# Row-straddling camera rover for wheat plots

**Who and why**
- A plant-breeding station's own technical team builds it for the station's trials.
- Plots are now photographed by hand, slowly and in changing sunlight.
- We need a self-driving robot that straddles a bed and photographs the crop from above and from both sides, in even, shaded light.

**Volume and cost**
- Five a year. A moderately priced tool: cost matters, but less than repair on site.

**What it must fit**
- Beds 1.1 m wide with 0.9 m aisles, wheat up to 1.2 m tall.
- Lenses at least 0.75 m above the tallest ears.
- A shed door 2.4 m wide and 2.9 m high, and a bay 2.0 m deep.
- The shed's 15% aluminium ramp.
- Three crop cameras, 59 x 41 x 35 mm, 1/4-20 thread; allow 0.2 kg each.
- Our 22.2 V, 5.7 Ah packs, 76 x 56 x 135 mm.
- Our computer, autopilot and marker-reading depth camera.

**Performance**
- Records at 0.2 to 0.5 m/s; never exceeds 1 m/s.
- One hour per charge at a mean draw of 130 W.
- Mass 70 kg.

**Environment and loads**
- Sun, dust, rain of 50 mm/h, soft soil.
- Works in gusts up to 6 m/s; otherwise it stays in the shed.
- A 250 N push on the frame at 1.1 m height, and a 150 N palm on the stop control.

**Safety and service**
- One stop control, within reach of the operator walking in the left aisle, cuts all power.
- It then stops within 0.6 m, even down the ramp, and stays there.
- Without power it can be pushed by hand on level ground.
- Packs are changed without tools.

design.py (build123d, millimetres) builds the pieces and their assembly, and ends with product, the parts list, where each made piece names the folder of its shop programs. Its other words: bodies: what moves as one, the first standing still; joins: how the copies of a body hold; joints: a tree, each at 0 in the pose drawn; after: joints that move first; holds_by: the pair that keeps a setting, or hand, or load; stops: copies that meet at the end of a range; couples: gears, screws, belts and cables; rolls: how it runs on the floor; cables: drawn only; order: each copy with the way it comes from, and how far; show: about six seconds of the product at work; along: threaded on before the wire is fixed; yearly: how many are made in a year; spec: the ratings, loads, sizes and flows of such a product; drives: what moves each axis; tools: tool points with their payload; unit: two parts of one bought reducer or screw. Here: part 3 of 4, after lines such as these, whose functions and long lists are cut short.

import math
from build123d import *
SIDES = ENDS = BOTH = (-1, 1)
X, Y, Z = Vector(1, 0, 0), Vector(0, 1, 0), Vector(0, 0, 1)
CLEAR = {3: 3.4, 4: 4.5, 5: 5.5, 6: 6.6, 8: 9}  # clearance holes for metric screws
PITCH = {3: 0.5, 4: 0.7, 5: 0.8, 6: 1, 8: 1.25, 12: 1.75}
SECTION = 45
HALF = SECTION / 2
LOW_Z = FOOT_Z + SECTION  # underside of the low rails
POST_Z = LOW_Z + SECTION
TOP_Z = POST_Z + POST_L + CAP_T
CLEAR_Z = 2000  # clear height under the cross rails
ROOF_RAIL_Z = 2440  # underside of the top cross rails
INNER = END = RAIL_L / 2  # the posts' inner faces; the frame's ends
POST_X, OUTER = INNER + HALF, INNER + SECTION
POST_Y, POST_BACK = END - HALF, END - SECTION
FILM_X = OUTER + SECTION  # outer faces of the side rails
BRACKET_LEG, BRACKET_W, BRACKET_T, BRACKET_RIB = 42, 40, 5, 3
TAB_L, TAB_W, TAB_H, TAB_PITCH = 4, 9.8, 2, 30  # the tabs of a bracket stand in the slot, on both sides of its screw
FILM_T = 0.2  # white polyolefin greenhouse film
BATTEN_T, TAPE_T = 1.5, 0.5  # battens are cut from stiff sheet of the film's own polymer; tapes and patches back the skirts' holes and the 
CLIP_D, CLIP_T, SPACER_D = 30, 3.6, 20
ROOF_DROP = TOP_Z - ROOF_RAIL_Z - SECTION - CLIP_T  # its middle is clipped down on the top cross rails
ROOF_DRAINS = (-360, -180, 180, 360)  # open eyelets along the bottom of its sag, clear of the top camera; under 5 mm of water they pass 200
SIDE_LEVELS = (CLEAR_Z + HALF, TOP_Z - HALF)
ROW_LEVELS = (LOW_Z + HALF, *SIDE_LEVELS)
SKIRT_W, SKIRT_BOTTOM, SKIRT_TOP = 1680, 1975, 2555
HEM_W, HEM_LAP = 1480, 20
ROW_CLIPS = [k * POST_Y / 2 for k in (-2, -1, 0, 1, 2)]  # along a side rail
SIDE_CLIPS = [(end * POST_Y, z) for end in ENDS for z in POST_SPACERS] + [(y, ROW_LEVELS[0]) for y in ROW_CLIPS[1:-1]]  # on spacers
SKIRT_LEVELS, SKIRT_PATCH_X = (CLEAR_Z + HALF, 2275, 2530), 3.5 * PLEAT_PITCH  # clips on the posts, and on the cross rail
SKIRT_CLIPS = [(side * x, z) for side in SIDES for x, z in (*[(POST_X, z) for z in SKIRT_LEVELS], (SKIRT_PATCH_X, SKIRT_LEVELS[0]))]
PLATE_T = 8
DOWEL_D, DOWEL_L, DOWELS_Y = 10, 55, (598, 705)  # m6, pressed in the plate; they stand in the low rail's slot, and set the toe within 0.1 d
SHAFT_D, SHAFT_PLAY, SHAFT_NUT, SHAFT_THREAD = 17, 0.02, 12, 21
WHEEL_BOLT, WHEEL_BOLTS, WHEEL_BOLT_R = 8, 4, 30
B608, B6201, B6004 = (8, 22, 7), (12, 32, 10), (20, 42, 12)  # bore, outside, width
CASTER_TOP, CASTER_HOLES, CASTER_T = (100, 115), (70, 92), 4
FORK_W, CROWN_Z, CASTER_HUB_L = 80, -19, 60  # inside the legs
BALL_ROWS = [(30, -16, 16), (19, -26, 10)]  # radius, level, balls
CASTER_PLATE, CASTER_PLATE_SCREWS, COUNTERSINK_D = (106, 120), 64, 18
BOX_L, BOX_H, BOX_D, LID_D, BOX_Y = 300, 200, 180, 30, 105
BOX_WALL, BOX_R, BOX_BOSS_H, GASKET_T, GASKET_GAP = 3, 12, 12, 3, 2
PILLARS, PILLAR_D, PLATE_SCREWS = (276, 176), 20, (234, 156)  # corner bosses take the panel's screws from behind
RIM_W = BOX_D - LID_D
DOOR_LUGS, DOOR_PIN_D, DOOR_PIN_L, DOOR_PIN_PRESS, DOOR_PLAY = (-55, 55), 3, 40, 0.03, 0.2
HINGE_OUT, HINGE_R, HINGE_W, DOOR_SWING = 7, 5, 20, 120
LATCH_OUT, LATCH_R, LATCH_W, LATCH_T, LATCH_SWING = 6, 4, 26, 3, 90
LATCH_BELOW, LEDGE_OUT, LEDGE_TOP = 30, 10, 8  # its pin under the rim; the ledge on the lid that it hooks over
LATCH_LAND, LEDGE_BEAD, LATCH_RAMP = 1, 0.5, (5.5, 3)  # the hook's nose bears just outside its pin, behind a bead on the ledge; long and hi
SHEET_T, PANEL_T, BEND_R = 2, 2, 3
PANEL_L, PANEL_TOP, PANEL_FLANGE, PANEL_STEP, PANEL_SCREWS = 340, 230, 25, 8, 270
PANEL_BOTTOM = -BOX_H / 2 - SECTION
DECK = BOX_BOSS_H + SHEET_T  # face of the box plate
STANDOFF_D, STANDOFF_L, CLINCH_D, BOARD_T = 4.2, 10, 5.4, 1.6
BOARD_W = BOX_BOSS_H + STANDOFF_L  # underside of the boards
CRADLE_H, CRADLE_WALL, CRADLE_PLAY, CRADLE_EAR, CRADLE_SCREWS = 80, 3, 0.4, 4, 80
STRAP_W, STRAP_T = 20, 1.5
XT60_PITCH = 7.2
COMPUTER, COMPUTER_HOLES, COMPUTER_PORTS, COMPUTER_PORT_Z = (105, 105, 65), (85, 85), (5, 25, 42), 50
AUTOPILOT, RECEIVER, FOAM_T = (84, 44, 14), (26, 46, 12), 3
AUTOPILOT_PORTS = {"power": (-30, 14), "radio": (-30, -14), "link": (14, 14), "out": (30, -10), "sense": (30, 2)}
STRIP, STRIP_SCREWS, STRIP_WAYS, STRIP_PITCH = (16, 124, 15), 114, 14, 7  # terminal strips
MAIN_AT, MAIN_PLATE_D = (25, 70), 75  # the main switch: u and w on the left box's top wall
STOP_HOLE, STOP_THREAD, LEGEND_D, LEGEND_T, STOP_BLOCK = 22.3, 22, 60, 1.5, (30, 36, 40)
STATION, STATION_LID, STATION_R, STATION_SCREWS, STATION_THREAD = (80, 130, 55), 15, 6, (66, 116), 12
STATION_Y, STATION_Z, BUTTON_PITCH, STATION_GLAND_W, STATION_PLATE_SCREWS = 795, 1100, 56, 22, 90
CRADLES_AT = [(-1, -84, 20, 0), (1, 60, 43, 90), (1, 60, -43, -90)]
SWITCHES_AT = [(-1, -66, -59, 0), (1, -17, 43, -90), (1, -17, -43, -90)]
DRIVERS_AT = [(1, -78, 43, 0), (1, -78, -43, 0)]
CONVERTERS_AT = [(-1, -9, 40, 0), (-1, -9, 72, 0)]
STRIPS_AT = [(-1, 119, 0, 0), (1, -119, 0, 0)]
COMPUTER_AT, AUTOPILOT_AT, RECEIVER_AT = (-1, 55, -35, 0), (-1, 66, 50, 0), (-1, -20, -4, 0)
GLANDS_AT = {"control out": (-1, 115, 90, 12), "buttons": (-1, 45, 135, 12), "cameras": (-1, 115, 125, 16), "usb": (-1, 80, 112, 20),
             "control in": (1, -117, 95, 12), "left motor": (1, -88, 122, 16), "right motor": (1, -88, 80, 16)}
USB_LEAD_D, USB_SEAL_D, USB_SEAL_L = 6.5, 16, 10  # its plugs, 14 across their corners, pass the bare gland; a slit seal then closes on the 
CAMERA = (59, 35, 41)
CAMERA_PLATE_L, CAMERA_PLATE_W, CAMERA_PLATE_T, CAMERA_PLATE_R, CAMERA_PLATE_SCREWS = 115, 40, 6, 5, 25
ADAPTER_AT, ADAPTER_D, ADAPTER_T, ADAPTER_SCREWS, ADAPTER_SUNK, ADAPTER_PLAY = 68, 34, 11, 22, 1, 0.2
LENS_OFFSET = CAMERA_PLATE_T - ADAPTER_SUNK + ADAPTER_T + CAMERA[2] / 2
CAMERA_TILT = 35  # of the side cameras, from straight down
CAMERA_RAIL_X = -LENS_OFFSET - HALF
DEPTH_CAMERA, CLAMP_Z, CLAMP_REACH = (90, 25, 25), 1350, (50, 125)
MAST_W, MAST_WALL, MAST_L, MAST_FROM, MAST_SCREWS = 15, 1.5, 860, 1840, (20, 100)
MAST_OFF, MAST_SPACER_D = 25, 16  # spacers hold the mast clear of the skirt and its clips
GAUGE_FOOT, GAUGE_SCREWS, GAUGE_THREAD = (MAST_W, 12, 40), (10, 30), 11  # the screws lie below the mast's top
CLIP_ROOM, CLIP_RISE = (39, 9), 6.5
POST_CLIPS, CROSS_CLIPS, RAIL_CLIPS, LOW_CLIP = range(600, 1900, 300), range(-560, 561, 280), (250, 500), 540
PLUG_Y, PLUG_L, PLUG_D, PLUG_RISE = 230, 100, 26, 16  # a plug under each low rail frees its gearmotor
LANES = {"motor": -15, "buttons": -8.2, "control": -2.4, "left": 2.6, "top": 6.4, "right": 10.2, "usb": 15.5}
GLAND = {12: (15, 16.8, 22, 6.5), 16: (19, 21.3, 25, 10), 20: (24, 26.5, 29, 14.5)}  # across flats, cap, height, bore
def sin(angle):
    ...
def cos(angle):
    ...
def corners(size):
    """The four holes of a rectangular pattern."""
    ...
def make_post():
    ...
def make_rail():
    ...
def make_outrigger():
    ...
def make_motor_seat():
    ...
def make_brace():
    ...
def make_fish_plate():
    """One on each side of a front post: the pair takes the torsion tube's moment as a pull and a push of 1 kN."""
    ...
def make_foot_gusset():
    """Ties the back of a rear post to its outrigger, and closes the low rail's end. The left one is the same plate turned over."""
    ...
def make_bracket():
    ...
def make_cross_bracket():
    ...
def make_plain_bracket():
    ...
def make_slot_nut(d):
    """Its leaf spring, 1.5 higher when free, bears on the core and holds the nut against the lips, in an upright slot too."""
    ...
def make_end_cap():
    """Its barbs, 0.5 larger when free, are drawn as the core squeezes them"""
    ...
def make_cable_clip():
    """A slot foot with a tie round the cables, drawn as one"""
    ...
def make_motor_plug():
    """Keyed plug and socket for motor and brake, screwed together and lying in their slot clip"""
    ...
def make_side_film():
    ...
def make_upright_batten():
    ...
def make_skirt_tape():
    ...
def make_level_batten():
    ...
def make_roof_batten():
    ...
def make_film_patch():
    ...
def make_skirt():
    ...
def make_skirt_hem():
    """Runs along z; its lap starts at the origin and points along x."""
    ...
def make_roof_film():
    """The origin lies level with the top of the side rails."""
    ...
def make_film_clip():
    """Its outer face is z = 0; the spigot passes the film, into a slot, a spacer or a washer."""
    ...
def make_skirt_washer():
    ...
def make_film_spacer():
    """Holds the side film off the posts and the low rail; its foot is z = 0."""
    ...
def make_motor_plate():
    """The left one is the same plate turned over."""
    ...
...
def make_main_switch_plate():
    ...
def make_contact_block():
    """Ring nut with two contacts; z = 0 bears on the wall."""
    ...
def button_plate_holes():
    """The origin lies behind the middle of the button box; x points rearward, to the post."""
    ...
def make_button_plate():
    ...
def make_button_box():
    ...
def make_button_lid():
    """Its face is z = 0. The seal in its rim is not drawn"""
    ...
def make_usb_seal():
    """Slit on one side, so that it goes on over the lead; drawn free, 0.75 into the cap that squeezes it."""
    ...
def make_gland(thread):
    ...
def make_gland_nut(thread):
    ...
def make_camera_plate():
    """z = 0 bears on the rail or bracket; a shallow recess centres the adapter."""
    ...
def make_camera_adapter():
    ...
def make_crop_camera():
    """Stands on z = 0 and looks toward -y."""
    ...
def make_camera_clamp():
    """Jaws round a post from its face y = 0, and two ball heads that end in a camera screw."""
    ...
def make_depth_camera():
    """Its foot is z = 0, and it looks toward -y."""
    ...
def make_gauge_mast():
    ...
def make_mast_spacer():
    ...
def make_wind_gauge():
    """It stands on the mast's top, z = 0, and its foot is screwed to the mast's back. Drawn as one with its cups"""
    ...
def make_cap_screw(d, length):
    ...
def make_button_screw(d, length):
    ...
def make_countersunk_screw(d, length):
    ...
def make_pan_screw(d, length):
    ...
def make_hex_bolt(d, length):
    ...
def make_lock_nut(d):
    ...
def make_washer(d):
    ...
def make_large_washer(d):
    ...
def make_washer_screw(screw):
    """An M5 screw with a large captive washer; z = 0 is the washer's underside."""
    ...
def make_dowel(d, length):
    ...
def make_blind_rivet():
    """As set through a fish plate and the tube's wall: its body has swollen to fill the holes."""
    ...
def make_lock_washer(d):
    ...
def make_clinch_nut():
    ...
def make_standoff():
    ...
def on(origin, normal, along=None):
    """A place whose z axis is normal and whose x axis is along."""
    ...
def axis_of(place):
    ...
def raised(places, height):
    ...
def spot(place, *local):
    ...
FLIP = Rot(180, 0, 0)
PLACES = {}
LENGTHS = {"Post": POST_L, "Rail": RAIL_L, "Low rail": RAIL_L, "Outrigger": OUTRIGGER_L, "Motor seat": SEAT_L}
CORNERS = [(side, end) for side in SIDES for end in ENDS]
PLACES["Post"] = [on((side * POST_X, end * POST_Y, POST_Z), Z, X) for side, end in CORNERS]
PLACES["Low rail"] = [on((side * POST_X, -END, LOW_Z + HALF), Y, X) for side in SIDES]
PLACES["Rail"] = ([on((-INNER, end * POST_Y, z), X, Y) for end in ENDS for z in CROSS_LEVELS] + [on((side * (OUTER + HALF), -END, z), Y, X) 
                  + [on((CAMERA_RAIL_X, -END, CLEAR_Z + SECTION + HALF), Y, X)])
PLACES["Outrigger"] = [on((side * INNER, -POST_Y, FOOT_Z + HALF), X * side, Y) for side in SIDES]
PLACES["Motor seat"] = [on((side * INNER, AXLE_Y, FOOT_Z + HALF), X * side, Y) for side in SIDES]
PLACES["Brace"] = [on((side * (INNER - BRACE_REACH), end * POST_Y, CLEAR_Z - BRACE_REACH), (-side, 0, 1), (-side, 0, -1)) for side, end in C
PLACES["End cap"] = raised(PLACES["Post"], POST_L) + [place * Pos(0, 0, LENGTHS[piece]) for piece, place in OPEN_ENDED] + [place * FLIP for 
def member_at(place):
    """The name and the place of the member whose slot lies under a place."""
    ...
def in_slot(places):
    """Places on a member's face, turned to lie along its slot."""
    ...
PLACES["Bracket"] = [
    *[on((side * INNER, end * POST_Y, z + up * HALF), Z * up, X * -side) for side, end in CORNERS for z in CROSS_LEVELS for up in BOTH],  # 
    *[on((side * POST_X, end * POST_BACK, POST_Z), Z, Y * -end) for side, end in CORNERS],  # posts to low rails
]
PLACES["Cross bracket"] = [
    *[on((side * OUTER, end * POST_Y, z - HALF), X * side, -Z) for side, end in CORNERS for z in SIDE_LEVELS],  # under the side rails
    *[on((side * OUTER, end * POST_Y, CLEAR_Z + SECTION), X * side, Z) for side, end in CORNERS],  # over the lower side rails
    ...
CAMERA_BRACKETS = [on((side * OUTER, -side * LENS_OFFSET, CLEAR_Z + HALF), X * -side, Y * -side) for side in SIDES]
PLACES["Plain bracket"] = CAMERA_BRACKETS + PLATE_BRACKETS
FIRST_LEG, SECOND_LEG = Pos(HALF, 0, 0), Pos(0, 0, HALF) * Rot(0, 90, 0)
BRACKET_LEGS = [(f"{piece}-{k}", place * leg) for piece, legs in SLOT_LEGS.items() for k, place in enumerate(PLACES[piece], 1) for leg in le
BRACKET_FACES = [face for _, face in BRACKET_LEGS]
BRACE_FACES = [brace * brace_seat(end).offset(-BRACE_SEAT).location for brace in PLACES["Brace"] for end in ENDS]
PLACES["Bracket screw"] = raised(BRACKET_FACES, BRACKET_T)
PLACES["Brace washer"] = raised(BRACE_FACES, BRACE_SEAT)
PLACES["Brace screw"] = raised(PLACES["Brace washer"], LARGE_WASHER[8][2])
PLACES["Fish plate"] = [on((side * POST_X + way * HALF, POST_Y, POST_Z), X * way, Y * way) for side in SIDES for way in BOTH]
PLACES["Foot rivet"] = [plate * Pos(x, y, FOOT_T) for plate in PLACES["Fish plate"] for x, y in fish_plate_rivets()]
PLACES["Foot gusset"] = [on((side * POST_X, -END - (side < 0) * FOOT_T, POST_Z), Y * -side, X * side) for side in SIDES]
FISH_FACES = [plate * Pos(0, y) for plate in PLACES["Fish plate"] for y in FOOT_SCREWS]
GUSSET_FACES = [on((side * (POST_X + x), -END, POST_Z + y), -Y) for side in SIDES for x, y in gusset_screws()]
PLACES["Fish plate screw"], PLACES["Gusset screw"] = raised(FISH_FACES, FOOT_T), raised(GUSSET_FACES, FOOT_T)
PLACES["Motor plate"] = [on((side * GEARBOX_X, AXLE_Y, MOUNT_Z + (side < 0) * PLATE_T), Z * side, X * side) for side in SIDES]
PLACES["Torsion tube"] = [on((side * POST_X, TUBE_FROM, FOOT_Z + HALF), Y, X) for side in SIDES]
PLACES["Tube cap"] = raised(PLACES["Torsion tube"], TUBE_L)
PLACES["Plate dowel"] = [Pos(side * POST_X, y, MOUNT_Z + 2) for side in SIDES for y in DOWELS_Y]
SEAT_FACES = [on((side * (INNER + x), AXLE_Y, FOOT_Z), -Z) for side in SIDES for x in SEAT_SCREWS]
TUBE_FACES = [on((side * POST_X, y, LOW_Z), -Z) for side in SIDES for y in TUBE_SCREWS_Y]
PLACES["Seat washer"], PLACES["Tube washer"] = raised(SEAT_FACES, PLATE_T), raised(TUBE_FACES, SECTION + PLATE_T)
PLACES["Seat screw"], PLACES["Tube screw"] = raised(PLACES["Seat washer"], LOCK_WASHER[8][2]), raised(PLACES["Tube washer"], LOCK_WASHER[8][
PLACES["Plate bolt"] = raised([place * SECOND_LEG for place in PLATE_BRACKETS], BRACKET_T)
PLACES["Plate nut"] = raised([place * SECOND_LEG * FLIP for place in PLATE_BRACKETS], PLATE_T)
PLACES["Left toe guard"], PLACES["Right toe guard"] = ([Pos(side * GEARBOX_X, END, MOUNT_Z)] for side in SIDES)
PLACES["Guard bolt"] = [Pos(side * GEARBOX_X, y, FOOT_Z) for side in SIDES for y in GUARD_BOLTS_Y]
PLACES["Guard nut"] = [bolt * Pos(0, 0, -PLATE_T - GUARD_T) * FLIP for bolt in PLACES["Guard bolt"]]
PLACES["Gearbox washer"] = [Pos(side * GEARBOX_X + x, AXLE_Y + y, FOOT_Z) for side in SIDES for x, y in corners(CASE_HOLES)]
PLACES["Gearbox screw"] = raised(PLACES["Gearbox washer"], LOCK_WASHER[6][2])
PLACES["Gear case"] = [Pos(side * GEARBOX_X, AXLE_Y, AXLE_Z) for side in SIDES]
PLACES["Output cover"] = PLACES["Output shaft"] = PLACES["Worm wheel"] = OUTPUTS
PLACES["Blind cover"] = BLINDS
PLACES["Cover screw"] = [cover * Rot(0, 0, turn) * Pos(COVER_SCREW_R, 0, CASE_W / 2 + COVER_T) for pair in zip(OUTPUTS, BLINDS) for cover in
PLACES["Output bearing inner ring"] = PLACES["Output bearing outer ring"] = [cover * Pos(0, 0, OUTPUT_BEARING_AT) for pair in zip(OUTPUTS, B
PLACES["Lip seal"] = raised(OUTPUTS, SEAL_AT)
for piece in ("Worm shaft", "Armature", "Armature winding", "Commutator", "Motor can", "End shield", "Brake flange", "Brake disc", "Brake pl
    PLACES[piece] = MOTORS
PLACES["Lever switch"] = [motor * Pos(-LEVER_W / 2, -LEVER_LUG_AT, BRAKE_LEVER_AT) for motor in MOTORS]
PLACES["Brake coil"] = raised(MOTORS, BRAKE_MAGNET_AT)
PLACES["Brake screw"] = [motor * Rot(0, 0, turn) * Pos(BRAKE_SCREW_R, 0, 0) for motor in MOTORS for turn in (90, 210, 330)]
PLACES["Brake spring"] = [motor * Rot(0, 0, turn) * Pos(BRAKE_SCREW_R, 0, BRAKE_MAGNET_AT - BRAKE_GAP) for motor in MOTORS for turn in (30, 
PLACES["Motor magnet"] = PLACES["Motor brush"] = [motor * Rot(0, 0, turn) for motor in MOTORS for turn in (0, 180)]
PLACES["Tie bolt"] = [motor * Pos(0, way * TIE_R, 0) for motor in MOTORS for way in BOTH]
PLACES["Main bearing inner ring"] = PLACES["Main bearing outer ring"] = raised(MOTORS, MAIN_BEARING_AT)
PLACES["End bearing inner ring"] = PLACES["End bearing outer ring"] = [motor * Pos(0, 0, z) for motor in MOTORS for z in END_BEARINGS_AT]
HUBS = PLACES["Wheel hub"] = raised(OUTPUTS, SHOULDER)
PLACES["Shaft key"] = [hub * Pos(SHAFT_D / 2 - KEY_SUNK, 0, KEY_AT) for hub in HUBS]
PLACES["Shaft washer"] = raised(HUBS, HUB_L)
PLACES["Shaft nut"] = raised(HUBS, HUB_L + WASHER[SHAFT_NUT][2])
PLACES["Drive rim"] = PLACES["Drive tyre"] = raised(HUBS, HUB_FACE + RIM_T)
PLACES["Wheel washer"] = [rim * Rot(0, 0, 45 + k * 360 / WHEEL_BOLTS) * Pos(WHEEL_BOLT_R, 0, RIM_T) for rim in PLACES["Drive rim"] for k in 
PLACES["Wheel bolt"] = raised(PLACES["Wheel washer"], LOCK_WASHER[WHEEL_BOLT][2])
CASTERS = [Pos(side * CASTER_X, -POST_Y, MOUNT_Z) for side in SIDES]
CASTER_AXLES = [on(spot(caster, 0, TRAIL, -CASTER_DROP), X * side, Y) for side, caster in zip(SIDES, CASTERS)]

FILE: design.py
PLACES["Caster plate"] = PLACES["Caster top"] = PLACES["Caster upper balls"] = PLACES["Caster lower balls"] = PLACES["Caster fork"] = CASTERS
OUTRIGGER_FACES = [caster * Pos(way * CASTER_PLATE_SCREWS / 2, 0, PLATE_T) * FLIP for caster in CASTERS for way in BOTH]
PLACES["Caster plate screw"] = raised(OUTRIGGER_FACES, PLATE_T)
PLACES["Caster nut"] = [caster * Pos(x, y, -CASTER_T) * FLIP for caster in CASTERS for x, y in corners(CASTER_HOLES)]
PLACES["Caster bolt"] = [caster * Pos(x, y, PLATE_T) for caster in CASTERS for x, y in corners(CASTER_HOLES)]
PLACES["Caster rim"] = PLACES["Caster tyre"] = CASTER_AXLES
AXLE_ENDS = [end for axle in CASTER_AXLES for end in (axle, axle * FLIP)]
PLACES["Caster bearing inner ring"] = PLACES["Caster bearing outer ring"] = raised(AXLE_ENDS, CASTER_HUB_L / 2 - B6201[2])
PLACES["Caster sleeve"] = raised(CASTER_AXLES, B6201[2] - CASTER_HUB_L / 2)
PLACES["Caster spacer"] = raised(AXLE_ENDS, CASTER_HUB_L / 2)
PLACES["Caster axle"] = raised(AXLE_ENDS[0::2], FORK_W / 2 + CASTER_T)
PLACES["Caster axle nut"] = raised(AXLE_ENDS[1::2], FORK_W / 2 + CASTER_T)

# Boxes: control on the left, drive on the right
BOXES = {side: on((side * OUTER, BOX_Y, POST_Z + BOX_H / 2), X * -side, Y * -side) for side in SIDES}


def in_box(at, w):
    side, u, v, *turn = at
    return BOXES[side] * Pos(u, v, w) * Rot(0, 0, sum(turn))


PLACES["Box panel"] = list(BOXES.values())
PLACES["Control box"], PLACES["Drive box"] = [BOXES[-1]], [BOXES[1]]
PLACES["Control plate"], PLACES["Drive plate"] = raised([BOXES[-1]], BOX_BOSS_H), raised([BOXES[1]], BOX_BOSS_H)
PANEL_FACES = [in_box((side, way * PANEL_SCREWS / 2, PANEL_BOTTOM + HALF), 0) * FLIP for side in SIDES for way in BOTH]
PLACES["Panel screw"] = raised(PANEL_FACES, PANEL_T)
PLACES["Box screw"] = [in_box((side, u, v), -PANEL_T) * FLIP for side in SIDES for u, v in corners(PILLARS)]
PLACES["Plate screw"] = [in_box((side, u, v), DECK) for side in SIDES for u, v in corners(PLATE_SCREWS)]
PLACES["Box gasket"] = raised(BOXES.values(), RIM_W - GASKET_GAP)
PLACES["Box lid"] = raised(BOXES.values(), RIM_W)
HINGES = [in_box((side, -BOX_L / 2 - HINGE_OUT, v), RIM_W) for side in SIDES for v in DOOR_LUGS]
PLACES["Door latch"] = [in_box((side, BOX_L / 2 + LATCH_OUT, v), RIM_W - LATCH_BELOW) for side in SIDES for v in DOOR_LUGS]
PLACES["Door pin"] = [Pos(place.position - Z * DOOR_PIN_L / 2) for place in HINGES + PLACES["Door latch"]]
PLACES["Standoff"] = [in_box(at, BOX_BOSS_H) for at in board_screws()]
PLACES["Board screw"] = [in_box(at, BOARD_W + BOARD_T) for at in board_screws()]
DECK_SCREWS = paired_screws(CRADLES_AT, CRADLE_SCREWS) + paired_screws(STRIPS_AT, STRIP_SCREWS)
PLACES["Clinch nut"] = [in_box(at, BOX_BOSS_H) * FLIP for at in DECK_SCREWS]
PLACES["Deck screw"] = [in_box(at, DECK + CRADLE_EAR + STRAP_T) for at in DECK_SCREWS]
PLACES["Pack cradle"] = PLACES["Pack strap"] = [in_box(at, DECK) for at in CRADLES_AT]
PLACES["Battery pack"] = raised(PLACES["Pack cradle"], CRADLE_WALL)
PLACES["Switch board"] = [in_box(at, BOARD_W) for at in SWITCHES_AT]
PLACES["Motor driver"] = [in_box(at, BOARD_W) for at in DRIVERS_AT]
PLACES["Driver heat sink"] = [driver * Pos(0, -10, BOARD_T + 3) for driver in PLACES["Motor driver"]]
PLACES["Converter 12 V"], PLACES["Converter 5 V"] = ([in_box(at, BOARD_W)] for at in CONVERTERS_AT)
PLACES["Terminal strip"] = [in_box(at, DECK) for at in STRIPS_AT]
PLACES["Computer"] = [in_box(COMPUTER_AT, DECK)]
PLACES["Computer screw"] = [in_box(COMPUTER_AT, BOX_BOSS_H) * Pos(x, y) * FLIP for x, y in corners(COMPUTER_HOLES)]
PLACES["Autopilot pad"], PLACES["Autopilot"] = [in_box(AUTOPILOT_AT, DECK)], [in_box(AUTOPILOT_AT, DECK + FOAM_T)]
PLACES["Receiver pad"], PLACES["Receiver"] = [in_box(RECEIVER_AT, DECK)], [in_box(RECEIVER_AT, DECK + FOAM_T)]
MAIN = in_box((-1, MAIN_AT[0], BOX_H / 2), MAIN_AT[1]) * Rot(-90, 0, 0)
PLACES["Main switch plate"], PLACES["Main switch"], PLACES["Main contacts"] = [MAIN], raised([MAIN], LEGEND_T), raised([MAIN], -BOX_WALL)
GLANDS = {name: in_box((side, u, -BOX_H / 2), w) * Rot(90, 0, 0) for name, (side, u, w, thread) in GLANDS_AT.items()}
for piece, size in (("Small gland", 12), ("Large gland", 16), ("USB gland", 20)):
    PLACES[piece] = [GLANDS[name] for name, at in GLANDS_AT.items() if at[3] == size]
    PLACES[piece + " nut"] = [gland * Pos(0, 0, -BOX_WALL) * FLIP for gland in PLACES[piece]]
PLACES["USB seal"] = raised([GLANDS["usb"]], GLAND[20][2] - 6 - USB_SEAL_L)

# Button box: stop above, start below
PLACES["Button plate"] = [on((-OUTER, STATION_Y, STATION_Z), -X, -Y)]
BUTTON_BOX = PLACES["Button plate"][0] * Pos(0, 0, SHEET_T)
BUTTON_FACES = [PLACES["Button plate"][0] * Pos(x, y) for x, y, d in button_plate_holes() if d == CLEAR[8]]
PLACES["Button plate screw"] = raised(BUTTON_FACES, SHEET_T)
PLACES["Button box"], PLACES["Button lid"] = [BUTTON_BOX], [BUTTON_BOX * Pos(0, 0, STATION[2]) * FLIP]
PLACES["Button box screw"] = [BUTTON_BOX * Pos(x, y, -SHEET_T) * FLIP for x, y in corners(STATION_SCREWS)]
PLACES["Button lid screw"] = [BUTTON_BOX * Pos(x, y, STATION[2] - STATION_LID + 10) for x, y in corners(STATION_SCREWS)]
STOP, START = (BUTTON_BOX * Pos(0, way * BUTTON_PITCH / 2, STATION[2]) for way in (1, -1))
PLACES["Stop legend"], PLACES["Stop button"], PLACES["Stop contacts"] = [STOP], raised([STOP], LEGEND_T), raised([STOP], -BOX_WALL)
PLACES["Start button"], PLACES["Start contacts"] = [START], raised([START], -BOX_WALL)
BUTTON_GLAND = BUTTON_BOX * Pos(0, -STATION[1] / 2, STATION_GLAND_W) * Rot(90, 0, 0)
PLACES["Button gland"], PLACES["Button gland nut"] = [BUTTON_GLAND], [BUTTON_GLAND * Pos(0, 0, -BOX_WALL) * FLIP]

# Cameras: left, right, top
PLACES["Camera plate"] = [on((side * POST_X, -side * LENS_OFFSET, CLEAR_Z + HALF), Y * side, (-side * cos(CAMERA_TILT), 0, sin(CAMERA_TILT))) for side in SIDES]
PLACES["Camera plate"] += [on((-LENS_OFFSET, -ADAPTER_AT, CLEAR_Z + SECTION + HALF), X, Y)]
TOP_CAMERA_FACES = [PLACES["Camera plate"][2] * Pos(x, 0, 0) for x in (0, CAMERA_PLATE_SCREWS)]
PLACES["Camera plate screw"] = raised(TOP_CAMERA_FACES, CAMERA_PLATE_T)
PLACES["Tilt screw"] = [bracket * SECOND_LEG * Pos(0, 0, BRACKET_T) for bracket in CAMERA_BRACKETS]
PLACES["Tilt nut"] = raised(PLACES["Camera plate"][:2], CAMERA_PLATE_T)
PLACES["Camera adapter"] = [plate * Pos(ADAPTER_AT, 0, CAMERA_PLATE_T - ADAPTER_SUNK) for plate in PLACES["Camera plate"]]
PLACES["Adapter screw"] = [adapter * Pos(way * ADAPTER_SCREWS / 2, 0, ADAPTER_T - 4) for adapter in PLACES["Camera adapter"] for way in BOTH]
PLACES["Crop camera"] = raised(PLACES["Camera adapter"], ADAPTER_T)
PLACES["Camera clamp"] = [Pos(-POST_X, END, CLAMP_Z)]
PLACES["Depth camera"] = [on(spot(PLACES["Camera clamp"][0], *CLAMP_REACH, 0), Y, -X)]

# Film
PLACES["Roof film"] = [Pos(0, 0, TOP_Z)]
PLACES["Side film"] = [on((side * FILM_X, 0, 0), X * side, Y * side) for side in SIDES]
PLACES["Skirt"] = [on((0, end * (END + CLIP_T), 0), Y * end, X * -end) for end in ENDS]
PLACES["Skirt hem"] = [on((0, end * (END + CLIP_T), SKIRT_BOTTOM + HEM_LAP), X * -end, -Z) for end in ENDS]
PLACES["Upright batten"] = [film * Pos(end * POST_Y, 0, FILM_T) for film in PLACES["Side film"] for end in ENDS]
PLACES["Level batten"] = [film * Pos(0, z, FILM_T) for film in PLACES["Side film"] for z in ROW_LEVELS]
PLACES["Roof batten"] = [film * Pos(0, SIDE_LEVELS[1], 2 * FILM_T + BATTEN_T) for film in PLACES["Side film"]]
PLACES["Skirt tape"] = [film * Pos(side * POST_X, 0, FILM_T) for film in PLACES["Skirt"] for side in SIDES]
RAIL_FACES, LAP_FACES = ([film * Pos(y, z, 0) for film in PLACES["Side film"] for y in ROW_CLIPS] for z in SIDE_LEVELS)
SPACER_FACES = [film * Pos(y, z, -SECTION) for film in PLACES["Side film"] for y, z in SIDE_CLIPS]
SKIRT_FACES = [film * Pos(x, z, -CLIP_T) for film in PLACES["Skirt"] for x, z in SKIRT_CLIPS]
ROOF_FACES = [Pos(0, end * POST_Y, ROOF_RAIL_Z + SECTION) for end in ENDS]
PATCHED = [film * Pos(side * SKIRT_PATCH_X, SKIRT_LEVELS[0], 0) for film in PLACES["Skirt"] for side in SIDES] + raised(ROOF_FACES, CLIP_T)
PLACES["Film patch"] = raised(PATCHED, FILM_T) + [Pos(0, y, TOP_Z - ROOF_DROP) * FLIP for y in ROOF_DRAINS]
BATTENED, TAPED = FILM_T + BATTEN_T, FILM_T + TAPE_T
SHORT_CLIPS = raised(RAIL_FACES, BATTENED + CLIP_T) + raised(LAP_FACES, 2 * BATTENED + CLIP_T) + raised(SKIRT_FACES + ROOF_FACES, TAPED + 2 * CLIP_T)
LONG_CLIPS = raised(SPACER_FACES, SECTION + BATTENED + CLIP_T)
PLACES["Film spacer"], PLACES["Skirt washer"] = SPACER_FACES, SKIRT_FACES + ROOF_FACES
PLACES["Film clip"] = [place * FLIP for place in SHORT_CLIPS + LONG_CLIPS]
PLACES["Clip screw"], PLACES["Spacer screw"] = SHORT_CLIPS, LONG_CLIPS

# Wind gauge: its mast stands on the right front post, ahead of the skirt
MAST_FACES = [on((POST_X, END, MAST_FROM + z), Y) for z in MAST_SCREWS]
PLACES["Mast spacer"], PLACES["Mast screw"] = MAST_FACES, raised(MAST_FACES, MAST_OFF + MAST_W)
PLACES["Gauge mast"] = [Pos(POST_X, END + MAST_OFF + MAST_W / 2, MAST_FROM)]
PLACES["Wind gauge"] = raised(PLACES["Gauge mast"], MAST_L)
PLACES["Gauge screw"] = [on((POST_X, END + MAST_OFF + MAST_W, MAST_FROM + MAST_L - down), Y) for down in GAUGE_SCREWS]

# What slides into the slots
PLACES["Slot nut M8"] = in_slot(BRACKET_FACES + BRACE_FACES + FISH_FACES + GUSSET_FACES + SEAT_FACES + TUBE_FACES + OUTRIGGER_FACES + PANEL_FACES + BUTTON_FACES + TOP_CAMERA_FACES)
PLACES["Slot nut M5"] = in_slot(RAIL_FACES + LAP_FACES + SKIRT_FACES + ROOF_FACES + SPACER_FACES + MAST_FACES)
PLACES["Motor plug"] = in_slot([on((side * POST_X, PLUG_Y, LOW_Z), -Z) for side in SIDES])
PLACES["Cable clip"] = in_slot([
    *[on((side * POST_X, LOW_CLIP, POST_Z), Z) for side in SIDES],
    *[on((side * POST_X, POST_BACK, z), -Y) for side in SIDES for z in POST_CLIPS],
    *[on((x, POST_BACK, CLEAR_Z + HALF), -Y) for x in CROSS_CLIPS],
    *[on((side * OUTER, y, CLEAR_Z + HALF), X * -side) for side in SIDES for y in RAIL_CLIPS],
    *[on((CAMERA_RAIL_X, y, CLEAR_Z + 2 * SECTION), Z) for y in RAIL_CLIPS],
])


def placed(piece, shape):
    return [place * shape for place in PLACES[piece]]


if __name__ == "__main__":
    assembly = Compound(children=[
        *placed("Post", make_post()),  # Post
        *placed("Low rail", make_rail()),  # Low rail
        *placed("Rail", make_rail()),  # Rail
        *placed("Outrigger", make_outrigger()),  # Outrigger
        *placed("Motor seat", make_motor_seat()),  # Motor seat
        *placed("Brace", make_brace()),  # Brace
        *placed("End cap", make_end_cap()),  # End cap
        *placed("Bracket", make_bracket()),  # Bracket
        *placed("Cross bracket", make_cross_bracket()),  # Cross bracket
        *placed("Plain bracket", make_plain_bracket()),  # Plain bracket
        *placed("Bracket screw", make_cap_screw(8, 16)),  # Bracket screw
        *placed("Brace washer", make_large_washer(8)),  # Brace washer
        *placed("Brace screw", make_cap_screw(8, 25)),  # Brace screw

        *placed("Fish plate", make_fish_plate()),  # Fish plate
        *placed("Foot rivet", make_blind_rivet()),  # Foot rivet
        *placed("Fish plate screw", make_button_screw(8, 12)),  # Fish plate screw
        *placed("Foot gusset", make_foot_gusset()),  # Foot gusset
        *placed("Gusset screw", make_button_screw(8, 12)),  # Gusset screw
        *placed("Slot nut M8", make_slot_nut(8)),  # Slot nut M8
        *placed("Slot nut M5", make_slot_nut(5)),  # Slot nut M5
        *placed("Cable clip", make_cable_clip()),  # Cable clip
        *placed("Motor plug", make_motor_plug()),  # Motor plug
        *placed("Motor plate", make_motor_plate()),  # Motor plate
        *placed("Torsion tube", make_torsion_tube()),  # Torsion tube
        *placed("Tube cap", make_tube_cap()),  # Tube cap
        *placed("Plate dowel", make_dowel(DOWEL_D, DOWEL_L)),  # Plate dowel
        *placed("Tube washer", make_lock_washer(8)),  # Tube washer
        *placed("Tube screw", make_cap_screw(8, 65)),  # Tube screw
        *placed("Plate bolt", make_cap_screw(8, 25)),  # Plate bolt
        *placed("Plate nut", make_lock_nut(8)),  # Plate nut
        *placed("Left toe guard", make_left_toe_guard()),  # Left toe guard
        *placed("Right toe guard", make_right_toe_guard()),  # Right toe guard
        *placed("Guard bolt", make_cap_screw(8, 25)),  # Guard bolt
        *placed("Guard nut", make_lock_nut(8)),  # Guard nut
        *placed("Seat washer", make_lock_washer(8)),  # Seat washer
        *placed("Seat screw", make_cap_screw(8, 20)),  # Seat screw
        *placed("Gearbox washer", make_lock_washer(6)),  # Gearbox washer
        *placed("Gearbox screw", make_cap_screw(6, 20)),  # Gearbox screw
        *placed("Gear case", make_gear_case()),  # Gear case
        *placed("Output cover", make_output_cover()),  # Output cover
        *placed("Blind cover", make_blind_cover()),  # Blind cover
        *placed("Cover screw", make_cap_screw(5, 14)),  # Cover screw
        *placed("Output shaft", make_output_shaft()),  # Output shaft
        *placed("Worm wheel", make_worm_wheel()),  # Worm wheel
        *placed("Output bearing inner ring", make_inner_ring(*B6004)),  # Output bearing inner ring
        *placed("Output bearing outer ring", make_outer_ring(*B6004)),  # Output bearing outer ring
        *placed("Lip seal", make_lip_seal()),  # Lip seal
        *placed("Worm shaft", make_worm_shaft()),  # Worm shaft
        *placed("Main bearing inner ring", make_inner_ring(*B6201)),  # Main bearing inner ring
        *placed("Main bearing outer ring", make_outer_ring(*B6201)),  # Main bearing outer ring
        *placed("End bearing inner ring", make_inner_ring(*B608)),  # End bearing inner ring
        *placed("End bearing outer ring", make_outer_ring(*B608)),  # End bearing outer ring
        *placed("Armature", make_armature()),  # Armature
        *placed("Armature winding", make_armature_winding()),  # Armature winding
        *placed("Commutator", make_commutator()),  # Commutator
        *placed("Motor can", make_motor_can()),  # Motor can
        *placed("Motor magnet", make_motor_magnet()),  # Motor magnet
        *placed("End shield", make_end_shield()),  # End shield
        *placed("Motor brush", make_motor_brush()),  # Motor brush
        *placed("Tie bolt", make_tie_bolt()),  # Tie bolt
        *placed("Brake flange", make_brake_flange()),  # Brake flange
        *placed("Brake disc", make_brake_disc()),  # Brake disc
        *placed("Brake plate", make_brake_plate()),  # Brake plate
        *placed("Brake magnet", make_brake_magnet()),  # Brake magnet
        *placed("Brake coil", make_brake_coil()),  # Brake coil
        *placed("Brake spring", make_brake_spring()),  # Brake spring
        *placed("Brake screw", make_brake_screw()),  # Brake screw
        *placed("Brake lever", make_brake_lever()),  # Brake lever
        *placed("Lever switch", make_lever_switch()),  # Lever switch
        *placed("Motor end cover", make_motor_end_cover()),  # Motor end cover
        *placed("Shaft key", make_shaft_key()),  # Shaft key
        *placed("Wheel hub", make_wheel_hub()),  # Wheel hub
        *placed("Shaft washer", make_washer(SHAFT_NUT)),  # Shaft washer
        *placed("Shaft nut", make_lock_nut(SHAFT_NUT)),  # Shaft nut
        *placed("Drive rim", make_drive_rim()),  # Drive rim
        *placed("Drive tyre", make_drive_tyre()),  # Drive tyre
        *placed("Wheel washer", make_lock_washer(WHEEL_BOLT)),  # Wheel washer
        *placed("Wheel bolt", make_hex_bolt(WHEEL_BOLT, 16)),  # Wheel bolt
        *placed("Caster plate", make_caster_plate()),  # Caster plate
        *placed("Caster plate screw", make_countersunk_screw(8, 20)),  # Caster plate screw
        *placed("Caster top", make_caster_top()),  # Caster top
        *placed("Caster upper balls", make_caster_balls(*BALL_ROWS[0])),  # Caster upper balls
        *placed("Caster lower balls", make_caster_balls(*BALL_ROWS[1])),  # Caster lower balls
        *placed("Caster fork", make_caster_fork()),  # Caster fork
        *placed("Caster axle", make_hex_bolt(B6201[0], 105)),  # Caster axle
        *placed("Caster axle nut", make_lock_nut(B6201[0])),  # Caster axle nut
        *placed("Caster sleeve", make_caster_sleeve()),  # Caster sleeve
        *placed("Caster spacer", make_caster_spacer()),  # Caster spacer
        *placed("Caster bearing inner ring", make_inner_ring(*B6201)),  # Caster bearing inner ring
        *placed("Caster bearing outer ring", make_outer_ring(*B6201)),  # Caster bearing outer ring
        *placed("Caster rim", make_caster_rim()),  # Caster rim
        *placed("Caster tyre", make_caster_tyre()),  # Caster tyre
        *placed("Caster bolt", make_hex_bolt(8, 25)),  # Caster bolt
        *placed("Caster nut", make_lock_nut(8)),  # Caster nut
        *placed("Box panel", make_box_panel()),  # Box panel
        *placed("Panel screw", make_button_screw(8, 12)),  # Panel screw
        *placed("Control box", make_control_box()),  # Control box
        *placed("Drive box", make_drive_box()),  # Drive box
        *placed("Control plate", make_control_plate()),  # Control plate
        *placed("Drive plate", make_drive_plate()),  # Drive plate
        *placed("Box screw", make_button_screw(5, 16)),  # Box screw
        *placed("Plate screw", make_button_screw(4, 10)),  # Plate screw
        *placed("Box gasket", make_box_gasket()),  # Box gasket
        *placed("Box lid", make_box_lid()),  # Box lid
        *placed("Door latch", make_door_latch()),  # Door latch
        *placed("Door pin", make_door_pin()),  # Door pin
        *placed("Standoff", make_standoff()),  # Standoff
        *placed("Board screw", make_pan_screw(3, 8)),  # Board screw
        *placed("Clinch nut", make_clinch_nut()),  # Clinch nut
        *placed("Deck screw", make_button_screw(4, 12)),  # Deck screw
        *placed("Pack cradle", make_pack_cradle()),  # Pack cradle
        *placed("Battery pack", make_battery_pack()),  # Battery pack
        *placed("Pack strap", make_pack_strap()),  # Pack strap
        *placed("Switch board", make_switch_board()),  # Switch board
        *placed("Motor driver", make_motor_driver()),  # Motor driver
        *placed("Driver heat sink", make_driver_heat_sink()),  # Driver heat sink
        *placed("Converter 12 V", make_converter()),  # Converter 12 V
        *placed("Converter 5 V", make_converter()),  # Converter 5 V
        *placed("Terminal strip", make_terminal_strip()),  # Terminal strip
        *placed("Computer", make_computer()),  # Computer
        *placed("Computer screw", make_pan_screw(3, 8)),  # Computer screw
        *placed("Autopilot pad", make_foam_pad(AUTOPILOT)),  # Autopilot pad
        *placed("Autopilot", make_autopilot()),  # Autopilot
        *placed("Receiver pad", make_foam_pad(RECEIVER)),  # Receiver pad
        *placed("Receiver", make_receiver()),  # Receiver
        *placed("Main switch plate", make_main_switch_plate()),  # Main switch plate
        *placed("Main switch", make_main_switch()),  # Main switch
        *placed("Main contacts", make_contact_block()),  # Main contacts
        *placed("Button plate", make_button_plate()),  # Button plate
        *placed("Button plate screw", make_button_screw(8, 12)),  # Button plate screw
        *placed("Button box", make_button_box()),  # Button box
        *placed("Button box screw", make_button_screw(4, 12)),  # Button box screw
        *placed("Button lid", make_button_lid()),  # Button lid
        *placed("Button lid screw", make_pan_screw(4, 20)),  # Button lid screw
        *placed("Button gland", make_gland(12)),  # Button gland
        *placed("Button gland nut", make_gland_nut(12)),  # Button gland nut
        *placed("Stop legend", make_stop_legend()),  # Stop legend
        *placed("Stop button", make_stop_button()),  # Stop button
        *placed("Stop contacts", make_contact_block()),  # Stop contacts
        *placed("Start button", make_start_button()),  # Start button
        *placed("Start contacts", make_contact_block()),  # Start contacts
        *placed("Small gland", make_gland(12)),  # Small gland
        *placed("Small gland nut", make_gland_nut(12)),  # Small gland nut
        *placed("Large gland", make_gland(16)),  # Large gland
        *placed("Large gland nut", make_gland_nut(16)),  # Large gland nut
        *placed("USB gland", make_gland(20)),  # USB gland
        *placed("USB gland nut", make_gland_nut(20)),  # USB gland nut
        *placed("USB seal", make_usb_seal()),  # USB seal
        *placed("Camera plate", make_camera_plate()),  # Camera plate
        *placed("Camera plate screw", make_cap_screw(8, 16)),  # Camera plate screw
        *placed("Tilt screw", make_cap_screw(8, 25)),  # Tilt screw
        *placed("Tilt nut", make_lock_nut(8)),  # Tilt nut
        *placed("Camera adapter", make_camera_adapter()),  # Camera adapter
        *placed("Adapter screw", make_pan_screw(4, 12)),  # Adapter screw
        *placed("Crop camera", make_crop_camera()),  # Crop camera
        *placed("Camera clamp", make_camera_clamp()),  # Camera clamp
        *placed("Depth camera", make_depth_camera()),  # Depth camera
        *placed("Film spacer", make_film_spacer()),  # Film spacer
        *placed("Skirt washer", make_skirt_washer()),  # Skirt washer
        *placed("Side film", make_side_film()),  # Side film
        *placed("Skirt", make_skirt()),  # Skirt
        *placed("Skirt hem", make_skirt_hem()),  # Skirt hem
        *placed("Roof film", make_roof_film()),  # Roof film
        *placed("Upright batten", make_upright_batten()),  # Upright batten
        *placed("Level batten", make_level_batten()),  # Level batten
        *placed("Roof batten", make_roof_batten()),  # Roof batten
        *placed("Skirt tape", make_skirt_tape()),  # Skirt tape
        *placed("Film patch", make_film_patch()),  # Film patch
        *placed("Film clip", make_film_clip()),  # Film clip
        *placed("Clip screw", make_washer_screw(make_button_screw(5, 20))),  # Clip screw
        *placed("Spacer screw", make_washer_screw(make_cap_screw(5, 60))),  # Spacer screw
        *placed("Gauge mast", make_gauge_mast()),  # Gauge mast
        *placed("Mast spacer", make_mast_spacer()),  # Mast spacer
        *placed("Mast screw", make_cap_screw(5, 50)),  # Mast screw
        *placed("Wind gauge", make_wind_gauge()),  # Wind gauge
        *placed("Gauge screw", make_cap_screw(5, 25)),  # Gauge screw
    ])


# ---------------------------------------------------------------- the product

GEARMOTOR = "DC gearmotor 24 V 300 W with 30:1 worm gearbox and spring-applied brake 9 W with release lever and lever switch"
CASTER = "swivel caster with 2.50-4 tyre, 100 kg"
WHEEL = "wheelbarrow wheel 3.25-8, 100 kg"
DRIVER_UNIT = "four-quadrant H-bridge motor driver 36 V 90 A with current limit and IxR speed regulation"
SLIT_GLAND = "wide-bore cable gland M20 x 1.5 with a slit seal for one 6.5 lead"


def made(folder, material, finish, **more):
    return {"folder": folder, "material": material, "finish": finish, **more}


def bought(name, material, finish, grams, *threads, **more):
    return {"bought": name, "material": material, "finish": finish, "grams": grams, **({"threads": list(threads)} if threads else {}), **more}


def standard(name):
    return {"bought": name, "finish": "zinc steel"}


def thread(d, at, start, end, male=False, pitch=None):
    """A thread along z through the point at."""
    return {"male": male, "d": d, "pitch": pitch or PITCH[d], "from": [*at, start], "to": [*at, end]}


def copies(*pieces, side=None):
    """All copies of the pieces, or the left or the right half of them."""
    names = []
    for piece in pieces:
        count = len(PLACES[piece])
        numbers = range(count) if side is None else range(count // 2) if side < 0 else range(count // 2, count)
        names += [f"{piece}-{k + 1}" for k in numbers]
    return names


def place_of(copy):
    piece, _, number = copy.rpartition("-")
    return PLACES[piece][int(number) - 1]


def boxed(side, *pieces):
    """The copies in the left or the right box."""
    return [copy for copy in copies(*pieces) if place_of(copy).position.X * side > 0]


def nearest(copy, *pieces):
    """The copy of these pieces that stands nearest to another."""
    return min(copies(*pieces), key=lambda other: (place_of(other).position - place_of(copy).position).length)


def numbers(vector):
    return [round(value, 3) + 0 for value in vector]


def put(names, way, travel):
    return {"put": [names] if isinstance(names, str) else names, "from": numbers(way), "travel": travel}


def put_on(names, travel, way=(0, 0, 1)):
    """Steps that bring each copy along a way in its own frame; those that come the same way share a step."""
    ways = {}
    for name in names:
        ways.setdefault(tuple(numbers(spot(place_of(name), *way) - place_of(name).position)), []).append(name)
    return [put(together, towards, travel) for towards, together in ways.items()]


def group(name, *steps):
    return {"group": name, "steps": list(steps)}


def driven(screw, travel, *riders):
    """A screw goes in with its washer already on it."""
    way = axis_of(place_of(screw))
    if not riders:
        return [put(screw, way, travel)]
    return [group(screw, {"put": [screw]}, *[put(rider, -way, travel) for rider in riders]), put("@" + screw, way, travel)]


def bracket_screws(name, mate):
    """The brackets between two members, each with its screw into the first and its screw into the second."""
    return [(bracket, screws[name], screws[mate]) for bracket, screws in BRACKET_SCREWS.items() if name in screws and mate in screws]


def seats_along(screw, way):
    return abs(axis_of(place_of(screw)).dot(way)) > 0.5


def offered(name, way, *mates):
    """On the bench a member is given its slot nuts, cable clips and caps, and the brackets whose tabs will locate it; then it goes into the frame."""
    inside = [copy for copy, owner in OWNERS.items() if owner == name]
    bench = [{"put": [name]}, put([copy for copy in inside if "cap" not in copy], axis_of(place_of(name)), LENGTHS[name.rpartition("-")[0]])]
    bench += put_on([copy for copy in inside if "cap" in copy], 30)
    for bracket, own, other in [found for mate in mates for found in bracket_screws(name, mate)]:
        if seats_along(other, way):
            bench += [put(bracket, axis_of(place_of(own)), 30), *driven(own, 70)]
    return [group(name, *bench), put("@" + name, way, 100)]


def fastened(name, way, *mates):
    """The screws of the brackets that a member has brought; then its other brackets, each screwed as it goes on."""
    joints = [found for mate in mates for found in bracket_screws(name, mate)]
    steps = [step for _, _, other in joints if seats_along(other, way) for step in driven(other, 70)]
    for bracket, own, other in joints:
        if not seats_along(other, way):
            along, normal = place_of(bracket).x_axis.direction, axis_of(place_of(bracket))
            steps += [{"put": [bracket], "path": [numbers(along * (TAB_H + 0.5)), numbers((along + normal) * 30)]}, *driven(own, 70), *driven(other, 70)]
    return steps


def fitted(name, way, *mates):
    return offered(name, way, *mates) + fastened(name, way, *mates)


OWNERS = {copy: member_at(place_of(copy))[0] for copy in copies("Slot nut M8", "Slot nut M5", "Cable clip", "Motor plug", "End cap")}
RIVETS = {rivet: (nearest(rivet, "Fish plate"), nearest(rivet, "Torsion tube")) for rivet in copies("Foot rivet")}
BRACKET_SCREWS = {}
for screw, (name, face) in zip(copies("Bracket screw"), BRACKET_LEGS):
    BRACKET_SCREWS.setdefault(name, {})[member_at(face)[0]] = screw
MOTOR_FIXED = ("Gear case", "Output cover", "Blind cover", "Cover screw", "Output bearing outer ring", "Lip seal", "Main bearing outer ring", "End bearing outer ring", "Motor can", "Motor magnet",
               "End shield", "Motor brush", "Tie bolt", "Brake flange", "Brake plate", "Brake magnet", "Brake coil", "Brake spring", "Brake screw", "Lever switch", "Motor end cover")
MOTOR_ROTOR = ("Worm shaft", "Armature", "Armature winding", "Commutator", "Main bearing inner ring", "End bearing inner ring", "Brake disc")
MOTOR_OUTPUT = ("Output shaft", "Worm wheel", "Output bearing inner ring")
ON_SHAFT = ("Shaft key", "Wheel hub", "Shaft washer", "Shaft nut", "Drive rim", "Drive tyre", "Wheel washer", "Wheel bolt")
CASTER_FIXED = ("Caster top", "Caster upper balls", "Caster lower balls")
CASTER_FORK = ("Caster fork", "Caster axle", "Caster axle nut", "Caster sleeve", "Caster spacer", "Caster bearing inner ring")
CASTER_WHEEL = ("Caster rim", "Caster tyre", "Caster bearing outer ring")
HANDS = [(-1, "left", 1), (1, "right", 2)]  # side, its name, the number of its copies


def side_steps(side, hand, k):
    """A side frame, on trestles: the low rail, what hangs under it, then its two posts."""
    rail, seat, rear, front, plain = f"Low rail-{k}", f"Motor seat-{k}", f"Post-{2 * k - 1}", f"Post-{2 * k}", f"Plain bracket-{k + 2}"
    tube = [{"put": [f"Torsion tube-{k}"]}]
    for fish in copies("Fish plate", side=side):
        tube += put_on([fish], 20) + put_on([rivet for rivet, held in RIVETS.items() if held[0] == fish], 20)
    plate = group(f"{hand} plate", {"put": [f"Motor plate-{k}"]}, put(copies("Plate dowel", side=side), Z, 20), group(f"{hand} tube", *tube, put(f"Tube cap-{k}", Y, 20)), put(f"@{hand} tube", Z, 60))
    washered = lambda name, travel: [step for screw, washer in zip(copies(f"{name} screw", side=side), copies(f"{name} washer", side=side)) for step in driven(screw, travel, washer)]
    return [
        *offered(rail, Z), *fitted(seat, -Z, rail), *fitted(f"Outrigger-{k}", -Z, rail), plate, put(f"@{hand} plate", -Z, 200), *washered("Tube", 80), *washered("Seat", 40),
        put(plain, Y, 60), *driven(BRACKET_SCREWS[plain][seat], 70), *driven(f"Plate bolt-{k}", 70), put(f"Plate nut-{k}", -Z, 25),
        *fitted(front, Z, rail), *put_on(copies("Fish plate screw", side=side), 30),
        *fitted(rear, Z, rail), put(f"Foot gusset-{k}", -Y, 30), *put_on(copies("Gusset screw", side=side), 30),
    ]


def frame_steps():
    """Every member is screwed fast before the next one comes."""
    crossing = [("Rail-1", "Post-1", "Post-3"), ("Rail-2", "Post-1", "Post-3"), ("Rail-3", "Post-2", "Post-4"), ("Rail-4", "Post-2", "Post-4")]
    steps = side_steps(*HANDS[0])
    for rail, left, right in crossing:
        steps += offered(rail, X, left, right) + fastened(rail, X, left)
    steps += [group("right side", *side_steps(*HANDS[1])), put("@right side", X, 100)]
    for rail, left, right in crossing:
        steps += fastened(rail, X, right)
    for k, (side, end) in enumerate(CORNERS, 1):
        steps += [put(f"Brace-{k}", Y * end, 100), *[step for n in (2 * k - 1, 2 * k) for step in driven(f"Brace screw-{n}", 70, f"Brace washer-{n}")]]
    for side, hand, k in HANDS:
        steps += [step for n in (2 * k + 3, 2 * k + 4) for step in fitted(f"Rail-{n}", X * side, f"Post-{2 * k - 1}", f"Post-{2 * k}")]
    return steps + fitted("Rail-9", Z, "Rail-1", "Rail-3")


def wheel_steps(side, hand, k):
    out = X * side
    return [
        group(f"{hand} drive", {"put": copies(*MOTOR_FIXED, *MOTOR_ROTOR, *MOTOR_OUTPUT, "Brake lever", side=side)},
              put(f"Shaft key-{k}", Y * side, 40), put(f"Wheel hub-{k}", out, 100), put(f"Shaft washer-{k}", out, 40), put(f"Shaft nut-{k}", out, 40)),
        {"put": [f"@{hand} drive"], "path": [numbers(Z * -10), numbers(out * 250)]}, put(copies("Gearbox washer", side=side), Z, 20), put(copies("Gearbox screw", side=side), Z, 40),
        put(copies("Drive rim", "Drive tyre", side=side), out, 150),
        *[step for pair in zip(copies("Wheel bolt", side=side), copies("Wheel washer", side=side)) for step in driven(pair[0], 70, pair[1])],
        {"put": [f"{hand.capitalize()} toe guard-1"], "path": [numbers(Z * -10), numbers(Y * 100)]}, put(copies("Guard bolt", side=side), Z, 70), put(copies("Guard nut", side=side), -Z, 25),
        put(f"Caster plate-{k}", -Z, 50), put(copies("Caster plate screw", side=side), -Z, 40),
        put(copies(*CASTER_FIXED, *CASTER_FORK, *CASTER_WHEEL, side=side), out, 200), put(copies("Caster bolt", side=side), Z, 70), put(copies("Caster nut", side=side), -Z, 25),
    ]


def box_steps(side, hand, k):
    kind, w = ("Control", X) if side < 0 else ("Drive", -X)
    fit = lambda way, travel, *pieces: [put(boxed(side, piece), way, travel) for piece in pieces if boxed(side, piece)]
    turned_in = lambda lift, *pieces: [{"put": boxed(side, piece), "path": [numbers(Z * lift), numbers(w * BOX_D)]} for piece in pieces if boxed(side, piece)]
    pinned = lambda pins: [put(pin, Z * way, DOOR_PIN_L + 5) for pin, way in zip(pins, BOTH)]
    bench = [{"put": [f"{kind} plate-1"]}, *fit(-w, 30, "Standoff", "Clinch nut"), *fit(w, 100, "Switch board", "Converter 12 V", "Converter 5 V")]
    bench += [put(copies("Motor driver", "Driver heat sink", side=half), w, 100) for half in BOTH if side > 0]
    bench += [*fit(w, 100, "Board screw", "Computer"), *fit(-w, 30, "Computer screw"), *fit(w, 160, "Autopilot pad", "Autopilot", "Receiver pad", "Receiver", "Terminal strip", "Pack cradle", "Battery pack", "Pack strap", "Deck screw")]
    return [
        put(f"Box panel-{k}", -w, 100), *fit(-w, 40, "Panel screw"), put(f"{kind} box-1", w, 100), *fit(-w, 40, "Box screw"),
        group(f"{kind} plate", *bench), put(f"@{kind} plate", w, BOX_D), *fit(w, BOX_D, "Plate screw"),
        *fit(-Z, 40, "Small gland", "Large gland"), *([put(copies("USB gland", "USB seal"), -Z, 40)] if side < 0 else []),
        *turned_in(8, "Small gland nut", "Large gland nut", "USB gland nut"),
        *fit(Z, 40, "Main switch plate", "Main switch"), *turned_in(-12, "Main contacts"), *fit(w, 50, "Box gasket", "Box lid"), *pinned(copies("Door pin")[2 * k - 2:2 * k]),
        {"put": boxed(side, "Door latch"), "path": [numbers(w * 2 * LEDGE_BEAD), numbers(Y * -side * 30)]}, *pinned(copies("Door pin")[2 * k + 2:2 * k + 4]),
    ]


def button_steps():
    lid = group("button lid", {"put": ["Button lid-1"]}, put(["Stop legend-1", "Start button-1"], -X, 30), put("Stop button-1", -X, 30), put(["Stop contacts-1", "Start contacts-1"], X, 30))
    station = group("buttons", {"put": ["Button box-1"]}, put("Button gland-1", -Z, 30), {"put": ["Button gland nut-1"], "path": [numbers(Z * 8), numbers(X * -50)]},
                    put("Button plate-1", X, 30), put(copies("Button box screw"), X, 30), lid, put("@button lid", -X, 60), put(copies("Button lid screw"), -X, 40))
    return [station, put("@buttons", -X, 100), put(copies("Button plate screw"), -X, 30)]


def camera_steps():
    steps = []
    for k in (1, 2):
        bracket = f"Plain bracket-{k}"
        steps += [*put_on([bracket], 60), *driven(*BRACKET_SCREWS[bracket].values(), 70), *put_on([f"Camera plate-{k}"], 50), *driven(f"Tilt screw-{k}", 80), *put_on([f"Tilt nut-{k}"], 30)]
    steps += [*put_on(["Camera plate-3"], 50), *put_on(copies("Camera plate screw"), 80)]
    for k in (1, 2, 3):
        steps += [*put_on([f"Camera adapter-{k}"], 50), *put_on(copies("Adapter screw")[2 * k - 2:2 * k], 40), *put_on([f"Crop camera-{k}"], 50)]
    return steps + [put("Camera clamp-1", Y, 80), put("Depth camera-1", Y, 50)]

EYELETS = {back: nearest(back, "Film clip") for back in copies("Film spacer", "Skirt washer")}  # cemented together through the film, so that they stay on it
TAPES = {
    **{f"Side film-{k}": copies("Upright batten", "Level batten", side=side) for side, hand, k in HANDS},
    **{f"Skirt-{k}": copies("Skirt tape", side=end) + copies("Film patch")[2 * k - 2:2 * k] for k, end in enumerate(ENDS, 1)},
    "Roof film-1": copies("Roof batten") + copies("Film patch")[4:],
}


def film_steps():
    """Each sheet is sealed to its battens or tapes and given its eyelets on the bench, and screwed on before the next one comes."""
    washers, per_skirt = copies("Skirt washer"), len(SKIRT_CLIPS)
    rows, laps = copies("Film clip")[:len(RAIL_FACES)], copies("Film clip")[len(RAIL_FACES):len(RAIL_FACES + LAP_FACES)]
    screws = lambda clips: put_on([nearest(clip, "Clip screw", "Spacer screw") for clip in clips], 80)
    clipped = lambda clips: [step for clip in clips for step in put_on([clip], 30, (0, 0, -1)) + screws([clip])]

    def sheet(name, way, backs, *more):
        clips = [EYELETS[back] for back in backs]
        taped = [step for tape in TAPES[name] for step in put_on([tape], 20)]
        return [group(name, {"put": [name]}, *more, *taped, *put_on(clips, 20, (0, 0, -1)), *put_on(backs, 20, (0, 0, -1))), put("@" + name, way, 200), *screws(clips)]

    steps = []
    for side, hand, k in HANDS:
        steps += sheet(f"Side film-{k}", X * side, copies("Film spacer", side=side)) + clipped([clip for clip in rows if place_of(clip).position.X * side > 0])
    for k, end in enumerate(ENDS):
        steps += sheet(f"Skirt-{k + 1}", Y * end, washers[k * per_skirt:(k + 1) * per_skirt], put(f"Skirt hem-{k + 1}", -Z, 60))
    return steps + sheet("Roof film-1", Z, washers[-2:]) + clipped(laps)


def gauge_steps():
    """The mast brings its screws, and they carry the spacers."""
    mast = group("wind gauge", {"put": ["Gauge mast-1"]}, put("Wind gauge-1", Z, 50), put(copies("Gauge screw"), Y, 60), put(copies("Mast screw"), Y, 60), put(copies("Mast spacer"), -Y, 40))
    return [mast, put("@wind gauge", Y, 60)]


def cable(d, colour, *way):
    """Straight runs through the corners of its way, bent round each at three and a half diameters."""
    way = [Vector(point) for point in way]
    runs = [(b - a).normalized() for a, b in zip(way, way[1:])]
    through = [(way[0], runs[0])]
    for corner, into, out in zip(way[1:], runs, runs[1:]):
        setback = 3.5 * d * math.tan(math.radians(into.get_angle(out) / 2))
        through += [(corner - into * setback, into), (corner + out * setback, out)]
    return {"d": d, "finish": f"{colour} rubber", "through": [["frame", numbers(point), numbers(run)] for point, run in through + [(way[-1], runs[-1])]]}


def at_w(point, w):
    """The point of a box that lies straight over another."""
    return Vector(math.copysign(OUTER - w, point.X), point.Y, point.Z)


def hop(d, colour, start, end, w):
    """A lead from one socket in a box to another."""
    return cable(d, colour, start, at_w(start, w), at_w(end, w), end)


def pair(d, start, end, w, apart=(XT60_PITCH, XT60_PITCH)):
    """Red and black between two sockets, each given as a copy and a spot on it."""
    poles = lambda way: [spot(place_of(copy), x + way * gap / 2 * (copy.startswith("Motor")), y + way * gap / 2 * (not copy.startswith("Motor")), z) for (copy, (x, y, z)), gap in zip((start, end), apart)]
    return [hop(d, "red", *poles(1), w), hop(d, "black", *poles(-1), w + d + 1)]


def terminal(k, way):
    return spot(place_of(f"Terminal strip-{k}"), 0, (way - (STRIP_WAYS + 1) / 2) * STRIP_PITCH, STRIP[2])


def autopilot_port(name):
    return spot(place_of("Autopilot-1"), *AUTOPILOT_PORTS[name], AUTOPILOT[2] + 3)


def computer_port(k, out=0):
    return spot(place_of("Computer-1"), COMPUTER_PORTS[k], COMPUTER[1] / 2 + 8 + out, COMPUTER_PORT_Z)


def through_gland(name, end, drop, offset=(0, 0)):
    """From a socket in a box down through a gland, to the level drop under the box."""
    gland = spot(GLANDS[name], *offset, 0)
    jog = [Vector(gland.X, gland.Y, POST_Z + 45)] if abs(end.Y - gland.Y) > 0.1 else []
    return [end, Vector(gland.X, end.Y, end.Z), *jog, Vector(gland.X, gland.Y, drop)]


def drip_loop(last, side, lane):
    """From under a box forward, up in front of its panel, and on to the low rail; each cable crosses at a level of its own."""
    y, top = BOX_Y + PANEL_L / 2 + 45, POST_Z + 40 + 7 * list(LANES).index(lane)
    return [(last.X, y, last.Z), (last.X, y, top), (side * (POST_X - LANES[lane]), y + 100, top), (side * (POST_X - LANES[lane]), LOW_CLIP - 50, POST_Z + CLIP_RISE)]


def up_post(side, lane, top):
    x, y = side * (POST_X - LANES[lane]), POST_BACK - CLIP_RISE
    return [(x, LOW_CLIP + 50, POST_Z + CLIP_RISE), (x, y, POST_Z + 120), (x, y, top)]


def to_cross_rail(side, lane):
    """Up a front post and on to the back of the cross rail."""
    shift = LANES[lane]
    return up_post(side, lane, CLEAR_Z - 130 - 0.4 * shift) + [(side * (INNER - 130 - 0.4 * shift), POST_BACK - CLIP_RISE, CLEAR_Z + HALF - shift)]


def to_camera(k, rail):
    """Rearward through the clips of a rail, and into the plug on a camera's back."""
    plug = lambda out: spot(place_of(f"Crop camera-{k}"), 20, CAMERA[1] / 2 + 10 + out, CAMERA[2] / 2)
    return [(rail[0], RAIL_CLIPS[1] + 70, rail[1]), (rail[0], RAIL_CLIPS[0] - 60, rail[1]), plug(35) + Y * 60, plug(35), plug(0)]
